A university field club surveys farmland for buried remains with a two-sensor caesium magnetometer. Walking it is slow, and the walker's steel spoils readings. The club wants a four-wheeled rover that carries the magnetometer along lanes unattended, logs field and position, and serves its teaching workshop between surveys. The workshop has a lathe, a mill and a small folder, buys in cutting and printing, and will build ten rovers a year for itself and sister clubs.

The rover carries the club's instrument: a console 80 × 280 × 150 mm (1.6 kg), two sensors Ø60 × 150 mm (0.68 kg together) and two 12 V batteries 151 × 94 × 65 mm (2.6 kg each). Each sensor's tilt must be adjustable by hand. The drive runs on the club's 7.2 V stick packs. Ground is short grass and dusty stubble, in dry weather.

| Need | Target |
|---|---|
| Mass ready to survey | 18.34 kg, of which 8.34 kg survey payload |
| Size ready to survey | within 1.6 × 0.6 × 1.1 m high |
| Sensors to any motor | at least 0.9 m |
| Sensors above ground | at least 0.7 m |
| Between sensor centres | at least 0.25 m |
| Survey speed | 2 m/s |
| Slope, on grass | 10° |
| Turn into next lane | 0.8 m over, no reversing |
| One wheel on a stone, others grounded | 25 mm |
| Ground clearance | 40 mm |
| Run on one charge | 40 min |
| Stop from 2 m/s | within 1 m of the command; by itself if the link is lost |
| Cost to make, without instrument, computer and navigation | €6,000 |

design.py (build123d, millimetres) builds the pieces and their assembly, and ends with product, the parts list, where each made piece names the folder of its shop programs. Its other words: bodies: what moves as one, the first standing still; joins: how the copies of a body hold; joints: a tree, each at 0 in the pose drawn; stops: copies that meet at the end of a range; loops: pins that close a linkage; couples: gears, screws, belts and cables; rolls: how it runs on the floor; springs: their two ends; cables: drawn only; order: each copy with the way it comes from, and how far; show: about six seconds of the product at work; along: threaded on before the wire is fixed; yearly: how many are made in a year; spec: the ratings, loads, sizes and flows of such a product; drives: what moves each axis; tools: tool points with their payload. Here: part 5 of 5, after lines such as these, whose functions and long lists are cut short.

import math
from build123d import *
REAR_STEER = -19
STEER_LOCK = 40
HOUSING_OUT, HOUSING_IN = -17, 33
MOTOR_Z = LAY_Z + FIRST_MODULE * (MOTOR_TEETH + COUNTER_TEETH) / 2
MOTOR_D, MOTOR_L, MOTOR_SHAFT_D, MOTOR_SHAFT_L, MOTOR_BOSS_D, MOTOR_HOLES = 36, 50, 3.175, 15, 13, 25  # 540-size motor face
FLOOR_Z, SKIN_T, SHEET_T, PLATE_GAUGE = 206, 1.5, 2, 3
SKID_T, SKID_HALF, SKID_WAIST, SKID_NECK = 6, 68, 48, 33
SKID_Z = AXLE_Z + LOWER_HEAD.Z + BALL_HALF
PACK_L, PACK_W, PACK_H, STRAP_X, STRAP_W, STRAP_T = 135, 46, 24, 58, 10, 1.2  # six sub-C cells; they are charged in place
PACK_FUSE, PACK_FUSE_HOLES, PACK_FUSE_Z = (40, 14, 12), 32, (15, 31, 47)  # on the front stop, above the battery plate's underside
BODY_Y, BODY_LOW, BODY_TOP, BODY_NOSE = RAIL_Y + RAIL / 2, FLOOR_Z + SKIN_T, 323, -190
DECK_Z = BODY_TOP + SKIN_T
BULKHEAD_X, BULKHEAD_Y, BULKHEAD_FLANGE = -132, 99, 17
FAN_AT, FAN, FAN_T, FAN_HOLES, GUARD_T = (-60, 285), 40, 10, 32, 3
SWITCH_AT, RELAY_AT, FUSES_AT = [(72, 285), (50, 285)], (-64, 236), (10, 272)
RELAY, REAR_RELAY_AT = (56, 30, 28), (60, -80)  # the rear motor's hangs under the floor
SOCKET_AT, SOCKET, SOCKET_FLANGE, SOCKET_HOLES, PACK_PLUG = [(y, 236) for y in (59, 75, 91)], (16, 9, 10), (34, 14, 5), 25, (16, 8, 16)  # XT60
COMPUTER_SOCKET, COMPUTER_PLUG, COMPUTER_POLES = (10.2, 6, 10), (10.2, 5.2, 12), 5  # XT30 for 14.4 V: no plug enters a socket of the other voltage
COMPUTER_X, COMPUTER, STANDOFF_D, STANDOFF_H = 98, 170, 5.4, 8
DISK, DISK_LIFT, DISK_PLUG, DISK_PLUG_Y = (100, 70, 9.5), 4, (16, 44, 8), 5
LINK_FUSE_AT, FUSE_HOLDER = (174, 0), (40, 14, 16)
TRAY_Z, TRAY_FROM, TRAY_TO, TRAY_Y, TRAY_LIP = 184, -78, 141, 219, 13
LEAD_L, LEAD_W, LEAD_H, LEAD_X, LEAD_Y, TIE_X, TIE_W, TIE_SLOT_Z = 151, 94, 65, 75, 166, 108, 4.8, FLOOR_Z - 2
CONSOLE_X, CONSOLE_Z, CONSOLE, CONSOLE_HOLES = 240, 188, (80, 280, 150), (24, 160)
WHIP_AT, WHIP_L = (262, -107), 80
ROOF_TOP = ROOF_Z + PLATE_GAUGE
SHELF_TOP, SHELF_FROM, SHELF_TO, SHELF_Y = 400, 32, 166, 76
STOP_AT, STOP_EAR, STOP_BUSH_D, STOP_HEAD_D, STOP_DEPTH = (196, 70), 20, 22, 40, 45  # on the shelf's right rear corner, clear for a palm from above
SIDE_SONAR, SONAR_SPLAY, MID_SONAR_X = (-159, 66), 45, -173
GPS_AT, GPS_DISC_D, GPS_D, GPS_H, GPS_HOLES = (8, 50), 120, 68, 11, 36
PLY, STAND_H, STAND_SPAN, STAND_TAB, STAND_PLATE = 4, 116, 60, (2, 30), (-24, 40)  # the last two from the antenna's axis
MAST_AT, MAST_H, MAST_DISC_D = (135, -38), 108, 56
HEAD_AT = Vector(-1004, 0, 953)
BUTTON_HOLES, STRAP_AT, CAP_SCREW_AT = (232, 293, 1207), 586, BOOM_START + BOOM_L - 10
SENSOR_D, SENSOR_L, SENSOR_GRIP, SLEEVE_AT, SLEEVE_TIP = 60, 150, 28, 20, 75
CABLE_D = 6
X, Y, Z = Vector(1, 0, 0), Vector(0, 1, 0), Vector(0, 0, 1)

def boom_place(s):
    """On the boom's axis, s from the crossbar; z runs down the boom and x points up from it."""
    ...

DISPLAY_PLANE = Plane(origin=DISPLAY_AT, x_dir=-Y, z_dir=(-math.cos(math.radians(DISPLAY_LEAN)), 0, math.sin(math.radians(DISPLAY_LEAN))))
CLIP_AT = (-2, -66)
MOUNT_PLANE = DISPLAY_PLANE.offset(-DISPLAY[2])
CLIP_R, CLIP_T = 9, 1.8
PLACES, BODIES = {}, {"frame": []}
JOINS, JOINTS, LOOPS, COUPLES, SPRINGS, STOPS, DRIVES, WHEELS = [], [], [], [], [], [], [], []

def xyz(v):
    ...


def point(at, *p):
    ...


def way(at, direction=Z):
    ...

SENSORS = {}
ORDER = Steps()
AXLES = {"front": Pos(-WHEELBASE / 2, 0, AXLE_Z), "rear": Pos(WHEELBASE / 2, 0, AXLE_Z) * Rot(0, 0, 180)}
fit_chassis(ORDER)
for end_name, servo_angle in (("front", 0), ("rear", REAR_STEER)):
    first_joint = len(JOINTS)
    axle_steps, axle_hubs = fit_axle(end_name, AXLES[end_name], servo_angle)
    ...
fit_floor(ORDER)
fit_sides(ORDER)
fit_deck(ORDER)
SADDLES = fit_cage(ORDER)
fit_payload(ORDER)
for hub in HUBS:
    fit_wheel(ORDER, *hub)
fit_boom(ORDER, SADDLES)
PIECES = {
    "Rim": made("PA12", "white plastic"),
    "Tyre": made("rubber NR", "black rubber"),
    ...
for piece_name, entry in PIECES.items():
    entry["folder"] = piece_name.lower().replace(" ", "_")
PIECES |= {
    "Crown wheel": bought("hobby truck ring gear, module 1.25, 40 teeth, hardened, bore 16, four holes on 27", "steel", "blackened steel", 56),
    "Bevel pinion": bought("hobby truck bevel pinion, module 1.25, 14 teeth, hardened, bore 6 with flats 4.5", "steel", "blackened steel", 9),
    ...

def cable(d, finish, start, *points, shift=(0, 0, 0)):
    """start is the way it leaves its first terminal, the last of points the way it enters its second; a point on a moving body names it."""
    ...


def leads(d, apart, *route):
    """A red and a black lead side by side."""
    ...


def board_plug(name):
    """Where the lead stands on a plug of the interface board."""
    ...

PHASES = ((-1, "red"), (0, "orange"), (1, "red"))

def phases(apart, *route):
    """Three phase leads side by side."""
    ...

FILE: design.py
def motor_cables(end, to_relay, to_controller):
    """Three phase leads to the motor's relay, and the Hall sensor lead to its controller."""
    body, at, back = f"{end} axle", AXLES[end], HOUSING_IN - MOTOR_L
    out, cables = way(at, -X), []
    for k, finish in PHASES:
        cables += cable(POWER_D, finish, out, (body, *point(at, back - 4, -7 * k, MOTOR_Z + 11)), tuple(point(at, back - 17 - 2 * k, -7 * k, MOTOR_Z + 30 + 4 * k)),
                        *[(x, y, z + 4 * k) for x, y, z in to_relay[:-1]], to_relay[-1])
    return cables + cable(SIGNAL_D, "black", out, (body, *point(at, back - 3, 0, MOTOR_Z - 10)), (body, *point(at, back - 11, 14, MOTOR_Z - 8)), tuple(point(at, back - 13, 26, MOTOR_Z + 20)),
                          *to_controller)


POWER_D, LEAD_D, SIGNAL_D = 3.5, 2, 2.5  # 4 mm2 silicone wire, 0.75 mm2 wire, sheathed signal lead
PACK_END, PACK_Z = PACK_L / 2, [SKID_Z + SKID_T + (k + 0.5) * PACK_H for k in (0, 1)]
FUSE_X, FUSE_END, FUSE_Z = -SKID_HALF - PLATE_GAUGE - PACK_FUSE[2], PACK_FUSE[0] / 2 - 8, [SKID_Z + z for z in PACK_FUSE_Z]
PLUG_X, SOCKET_X, RELAY_X = BULKHEAD_X - PACK_PLUG[2], BULKHEAD_X + SHEET_T + SOCKET[2], BULKHEAD_X - RELAY[2]
COMPUTER_PLUG_X, COMPUTER_SOCKET_X = BULKHEAD_X - COMPUTER_PLUG[2], BULKHEAD_X + SHEET_T + COMPUTER_SOCKET[2]
COMPUTER_PLUS, COMPUTER_MINUS = [(SOCKET_AT[2][0], SOCKET_AT[2][1] + k * COMPUTER_POLES / 2) for k in (1, -1)]
RELAY_ENDS = [REAR_RELAY_AT[0] + k * RELAY[0] / 2 for k in (-1, 1)]
PORTS_X, CONSOLE_TOP, TAB_AT = COMPUTER_X - COMPUTER / 2, CONSOLE_Z + CONSOLE[2], (LEAD_X + LEAD_L / 2 - 14, TRAY_Z + SHEET_T + LEAD_H + 5)
BOOM_SIDES = [tuple(point(boom_place(STRAP_AT) * Rot(0, 0, 60), k * (CABLE_D / 2 + 0.1), 16.5, 0)) for k in (-1, 1)]
CLIP_EYE = [(CLIP_AT[0], CLIP_AT[1] + CLIP_R + 6 + k * 3.5, ROOF_TOP + CLIP_R + 2) for k in (-1, 1)]

# Supply rails
#   Each NiMH supply has its fuse at the packs' end face and ends in a keyed plug in the open front bay. Pulled, the plug isolates it
#       and goes to the charger, so the packs stay in; a 14.4 V bench supply in the XT30 socket runs the computer meanwhile.
#   7.2 V, 50 A, 130 A for a second: the two lower packs, each by a 40 A fuse and an XT60 plug, meet at the distribution block, which feeds
#       the two speed controllers. Each drives one motor (65 A peak) through that motor's own stop relay, and reads its Hall sensors.
#   7.2 V, 7.5 A: from the block's fuse and the second toggle switch to the interface board, which gives the four control pulses.
#       Both steering servos (3 A each at stall) and both relay coils (pulsed to 6 V, 0.3 A each) are fed through the stop button's contact.
#   14.4 V, 5 A: the two upper packs in series, by a 7.5 A fuse, the smaller XT30 plug and the first toggle switch to the converter.
#   12 V 5 A and 5 V 3 A: from the converter to computer, disk, fan, display, modem, wireless adapter, GPS receiver and inertial unit.
#   5 V, 0.5 A: from the interface board's regulator, which a booster keeps fed while the packs sag to 2.5 V, to its processor and the three sonars.
#   24 V, 1.5 A: the two lead batteries in series, with a 3 A fuse between them, to the console, which has its own switch and feeds both sensors.
# Stop: a relay's two changeover contacts lie in two of its motor's phases. Released by button, watchdog (0.1 s without a link), switch or flat packs, they part
#   the motor from its controller and short its windings, which brakes with no supply: about 5.8 N m an axle at 2 m/s, a stop in 0.6 m.
# Limits with the boom fitted, set in the interface board: 2 m/s, 1.5 m/s downhill, 0.3 g of throttle and braking, and steering to 0.2 g (0.8 m/s at full lock).
# Data: the GPS receiver feeds the inertial unit, which sends position and attitude on the first serial port; the console is on the second;
#   interface board (by a serial lead), modem and touch screen on USB.
CABLES = [
    # drive packs, their fuses and plugs
    *[lead for side, z, (y, _) in zip((-1, 1), FUSE_Z, SOCKET_AT) for lead in (
        *cable(POWER_D, "red", -X, (-PACK_END, side * 31, PACK_Z[0]), (FUSE_X + 4, side * FUSE_END, z), -Y * side),
        *cable(POWER_D, "red", -X, (FUSE_X, side * 8, z), (-90, side * 24, 128), (-91, side * 26, 162), (-112, side * 26, 180), (-140, side * 26, 185), (-155, side * 26, 207),
               (-176, y - 30, 236), (-172, y - 4, 242), (PLUG_X, y, 240), X),
        *cable(POWER_D, "black", -X, (-PACK_END, side * 37, PACK_Z[0]), (-86, side * 34, 120), (-91, side * 30, 162), (-112, side * 30, 180), (-140, side * 30, 185), (-155, side * 30, 207),
               (-176, y - 28, 226), (-172, y - 4, 232), (PLUG_X, y, 232), X),
        *leads(POWER_D, Z, X, (SOCKET_X, y, 236), (-108 + 2 * side, y - 12, 236), (-114, 38 - 2 * side, 236), (-134, 36 - 2 * side, 236), (-156, 16 + 8 * side, 246), (-146, 10 + 8 * side, 261), X))],
    # controllers, relays and motors
    *leads(POWER_D, Z, -X, (-146, 0, 280), (-176, -30, 282), (-198, -76, 246), (-194, -92, 204), (-170, -94, 192), (-147, -94, 197), X),
    *leads(POWER_D, Z, -X, (-146, 16, 280), (-176, 52, 276), (-192, 94, 244), (-188, 100, 204), (-168, 98, 191), (-147, 95, 197), X),
    *phases(Z, -X, (-147, 78, 196), (-180, 78, 192), (-200, 66, 222), (-198, 24, 256), (-188, -30, 248), (RELAY_X, RELAY_AT[0] + 16, RELAY_AT[1]), X),
    *motor_cables("front", [(-202, -32, 192), (-194, -64, 220), (RELAY_X, RELAY_AT[0] - 10, RELAY_AT[1]), X], [(-196, 44, 176), (-178, 64, 184), (-147, 66, 196), X]),
    *phases(Z, X, (-91, -84, 196), (-62, -84, 186), (-34, -86, 150), (0, -86, 146), (RELAY_ENDS[0], -84, 188), X),
    *motor_cables("rear", [(198, -40, 172), (178, -78, 178), (128, -86, 164), (RELAY_ENDS[1], -84, 190), -X],
                  [(198, -40, 164), (178, -78, 168), (120, -80, 152), (50, -76, 140), (-20, -72, 150), (-64, -70, 188), (-91, -70, 197), -X]),
    # interface board, stop button and servos
    *cable(LEAD_D, "red", Y, (-139, 36, 268), (-150, 44, 256), (-146, 41, 244), (-130, 40, 242), (-112, 44, 252), (-108, 48, 274), (-119, 48, 282), -X),
    *cable(LEAD_D, "red", X, (-119, 52, 288), (-102, 44, 280), (-98, 0, 256), tuple(Vector(board_plug("supply")) + Y * 2), -Z),
    *cable(LEAD_D, "black", -Z, (-139, -8, 257), (-142, -8, 244), (-130, -8, 240), (-110, -10, 244), tuple(Vector(board_plug("supply")) - Y * 2), -Z),
    *leads(LEAD_D, Y, Z, board_plug("stop"), (-90, -26, 262), (-20, -12, 286), (96, 4, 296), (124, 4, 322), (140, 22, 340), (182, 58, 344), (*STOP_AT, SHELF_TOP - STOP_DEPTH), Z),
    *leads(LEAD_D, Z, Z, board_plug("relays"), (-108, -30, 240), (-122, -12, 234), (-134, -10, 232), (-146, -18, 230), (-148, RELAY_AT[0] + RELAY[0] / 2, 230), -Y),
    *leads(LEAD_D, Y, Z, board_plug("relays"), (-84, -54, 252), (-28, -72, 240), (-20, -76, 206), (-4, -74, 196), (RELAY_ENDS[0], -72, 198), X),
    *cable(SIGNAL_D, "orange", Z, board_plug("front servo"), (-72, -66, 242), (-26, -82, 232), (-24, -82, 206), (-40, -72, 176), (-120, -76, 166), (-190, -70, 160), ("front axle", -211, -46, 136), ("front axle", -211, -30.3, 133), Y),
    *cable(SIGNAL_D, "orange", Z, board_plug("rear servo"), (-54, -66, 238), (-20, -76, 228), (-15, -78, 206), (10, -61, 190), (100, -59, 192), (148, -76, 190), (196, -72, 170), (222, -20, 156), ("rear axle", 214, 40, 146), ("rear axle", 211, 30.3, 133), -Y),
    *cable(SIGNAL_D, "black", Z, board_plug("rear controller"), (-60, -72, 246), (-22, -88, 234), (-20, -86, 206), (-40, -94, 194), (-91, -95, 197), -X),
    *cable(SIGNAL_D, "black", Z, board_plug("front controller"), (-40, -36, 242), (-17, 0, 232), (-14, 4, 206), (-24, 22, 178), (-44, 60, 176), (-70, 80, 192), (-91, 80, 197), -X),
    *cable(SIGNAL_D, "grey", Z, board_plug("computer"), (-26, -24, 242), (-6, -30, 240), (PORTS_X, -30, 238), X),
    # computer supply
    *cable(LEAD_D, "red", X, (PACK_END, -31, PACK_Z[1]), (82, 0, PACK_Z[1]), (PACK_END, 31, PACK_Z[1]), -X),
    *cable(LEAD_D, "red", -X, (-PACK_END, 29, PACK_Z[1]), (FUSE_X + 4, FUSE_END, FUSE_Z[2]), -Y),
    *cable(LEAD_D, "red", -X, (FUSE_X, 4, FUSE_Z[2]), (-89, 10, 144), (-90, 14, 168), (-112, 18, 182), (-145, 21, 190), (-156, 22, 208), (-166, 40, 220), (-182, 74, 224), (-172, 90, 238), (COMPUTER_PLUG_X, *COMPUTER_PLUS), X),
    *cable(LEAD_D, "black", -X, (-PACK_END, -29, PACK_Z[1]), (-79, -22, 142), (-86, -14, 168), (-112, -18, 182), (-145, -21, 190), (-156, -22, 208), (-168, 20, 218), (-184, 74, 219), (-172, 90, 230),
           (COMPUTER_PLUG_X, *COMPUTER_MINUS), X),
    *cable(LEAD_D, "red", X, (COMPUTER_SOCKET_X, *COMPUTER_PLUS), (-104, 84, 254), (-102, 72, 274), (-119, 70, 282), -X),
    *cable(LEAD_D, "red", X, (-119, 74, 288), (-94, 60, 290), (-84, -20, 284), (-92, -70, 262), (-96, -91, 256), -Y),
    *cable(LEAD_D, "black", X, (COMPUTER_SOCKET_X, *COMPUTER_MINUS), (-98, 82, 248), (-88, 50, 280), (-88, -20, 278), (-96, -70, 256), (-100, -91, 250), -Y),
    *leads(LEAD_D, Z, X, (-50, -100, 240), (-10, -94, 246), (16, -76, 244), (25, -60, 238), Y),
    *leads(LEAD_D, X, Y, (-104, -91, 238), (-110, -76, 240), (-123, -67, 251), (-125, -66, FAN_AT[1] - FAN / 2), Z),
    *cable(4, "grey", -X, (PORTS_X, 44, 238), (-30, 50, 230), (-84, 66, 229), (-104, 66, BODY_LOW + DISK_LIFT + 7.5), -Z),
    *cable(SIGNAL_D, "grey", -X, (PORTS_X, 54, 242), (-14, 80, 248), (-32, 100, 248), (-50, 100, 246), -X),
    # display, sonars, receivers and antennas
    *cable(5, "black", -DISPLAY_PLANE.z_dir, tuple(point(MOUNT_PLANE.location, -38, 40, 0)), (-98, 39, 388), (-90, 46, 350), (-90, 49, 322), (-60, 36, 280), (-16, 24, 242), (PORTS_X, 24, 236), X),
    *cable(SIGNAL_D, "black", Z, board_plug("sonars"), (-50, -12, 270), (-110, -16, 304), (-132, -16, 307), (-152, -6, 305), (MID_SONAR_X, -4, 305), -X),
    *cable(SIGNAL_D, "black", X, (MID_SONAR_X, 4, 305), (-152, 0, 309), (-144, -18, 309), (-128, -20, 308), (-108, 14, 304), (-94, 40, 316), (-96, 42, 330), (-120, 46, 344), (-148, 56, 343), (-160, 67, 343), Y - X),
    *cable(SIGNAL_D, "black", X - Y, (-156, 69, 343), (-128, 40, 348), (-124, 0, 344), (-128, -36, 344), (-148, -55, 343), (-159, -66, 343), -X - Y),
    *cable(4, "grey", X, (8, 30, 338), (40, 24, 348), (72, 6, 376), (80, -6, 402), (84, -18, 413), (86, -30, 412), -Y),
    *cable(4, "grey", X, (-7, -45, 338), (8, -45, 334), (10, -45, 318), (0, -45, 270), (0, -45, 250), (PORTS_X, -45, 238), X),
    *cable(4, "black", X, (117, -58, 410), (140, -52, 412), (128, -10, 414), (100, 6, 398), (116, 6, 350), (122, 6, 320), (90, -4, 280), (40, -10, 262), (25, -10, 245.6), -Z),
    *cable(SIGNAL_D, "black", -Z, (*GPS_AT, ROOF_TOP + STAND_H + PLY + PLATE_GAUGE - 16), (*GPS_AT, ROOF_TOP), (*GPS_AT, 420), (22, 50, 356), (8, 50, 338), -X),
    *cable(SIGNAL_D, "black", Y, (MAST_AT[0], MAST_AT[1] + 6, SHELF_TOP + MAST_H + 4.5), (135, -6, 514), (130, 22, 486), (118, 32, 450), (104, 30, 400), (124, 16, 350), (126, 15, 320), (80, 60, 296), (-40, 98, 286), (-70, 100, 272), -Z),
    *cable(SIGNAL_D, "black", -X, (WHIP_AT[0] - 8, WHIP_AT[1], CONSOLE_TOP + 1.5), (210, -84, 346), (150, -80, 342), (40, -78, 340), (8, -64, 340), (-7, -62, 340), -X),
    # magnetometer
    *[lead for side in (-1, 1) for lead in cable(SIGNAL_D, "black", Z, (TAB_AT[0], side * (LEAD_Y - 25), TAB_AT[1]), (146, side * 136, 300), (178, side * 122, 348), (178, side * 70, 348),
                                                 (LINK_FUSE_AT[0], side * FUSE_HOLDER[0] / 2, DECK_Z + FUSE_HOLDER[2] / 2), -Y * side)],
    *cable(SIGNAL_D, "black", Z, (TAB_AT[0], -25 - LEAD_Y, TAB_AT[1]), (170, -184, 276), (222, -162, 306), (232, -CONSOLE[1] / 2, 310), Y),
    *cable(SIGNAL_D, "red", Z, (TAB_AT[0], 25 + LEAD_Y, TAB_AT[1]), (170, 184, 276), (222, 162, 306), (232, CONSOLE[1] / 2, 310), -Y),
    *cable(4, "grey", Z, (230, 20, CONSOLE_TOP), (200, 18, 360), (146, 12, 352), (130, 9, 322), (100, 16, 284), (44, 30, 264), (25, 30, 245.6), -Z),
    *cable(CABLE_D, "black", X, ("left sensor", *point(SENSORS["left"], SLEEVE_TIP, 0, SLEEVE_AT)), (-870, -72, 836), (-690, -28, 766), BOOM_SIDES[0], (-329, -26, 604), (-169, -36, 556), (-72, -48, 532),
           CLIP_EYE[0], (70, -66, 492), (160, -74, 462), (250, -82, 412), (222, -70, 376), (176, -62, 408), (186, -50, 450), (222, -44, 420), (238, -44, CONSOLE_TOP), -Z),
    *cable(CABLE_D, "black", X, ("right sensor", *point(SENSORS["right"], SLEEVE_TIP, 0, SLEEVE_AT)), (-890, 170, 936), (-800, 66, 926), (-664, 26, 820), (-596, 25, 764), (-536, 8, 717), BOOM_SIDES[1], (-329, -20, 612), (-169, -29, 563),
           (-72, -40, 538), CLIP_EYE[1], (70, -58, 496), (160, -65, 470), (256, -72, 420), (228, -60, 384), (186, -30, 416), (198, -22, 456), (232, -20, 424), (238, -20, CONSOLE_TOP), -Z),
]

LEVEL = {joint["name"]: 0 for joint in JOINTS if joint["name"].endswith("shock")}

product = {
    "name": "Survey rover with magnetometer boom",
    "yearly": 10,
    "pieces": PIECES,
    "bodies": BODIES,
    "joins": JOINS,
    "joints": JOINTS,
    "stops": STOPS,
    "loops": LOOPS,
    "couples": COUPLES,
    "springs": SPRINGS,
    "drives": DRIVES,
    "rolls": {"along": [-1, 0, 0], "wheels": WHEELS, "driven_by": "front left wheel"},  # all four wheels are driven
    "tools": [{"on": "Tee-1", "at": xyz(HEAD_AT), "payload_kg": 0.68}],
    "cables": CABLES,
    "order": ORDER,
    "show": [
        {"move": {"rear steering": -REAR_STEER, **LEVEL}, "seconds": 0.6},
        {"move": {"front drive": -360, **LEVEL}, "seconds": 1.6},
        {"move": {"front steering": STEER_LOCK, "rear steering": STEER_LOCK - REAR_STEER, **LEVEL}, "seconds": 0.7},
        {"move": {"front steering": -STEER_LOCK, "rear steering": -STEER_LOCK - REAR_STEER, **LEVEL}, "seconds": 1},
        {"move": {"front steering": 0, "rear steering": -REAR_STEER, **LEVEL}, "seconds": 0.6},
        {"move": {"front drive": 0, **LEVEL}, "seconds": 1.6},
    ],
    "spec": {"grams": 18340, "volts": 7.2},  # 10 kg rover and 8.34 kg survey payload
}
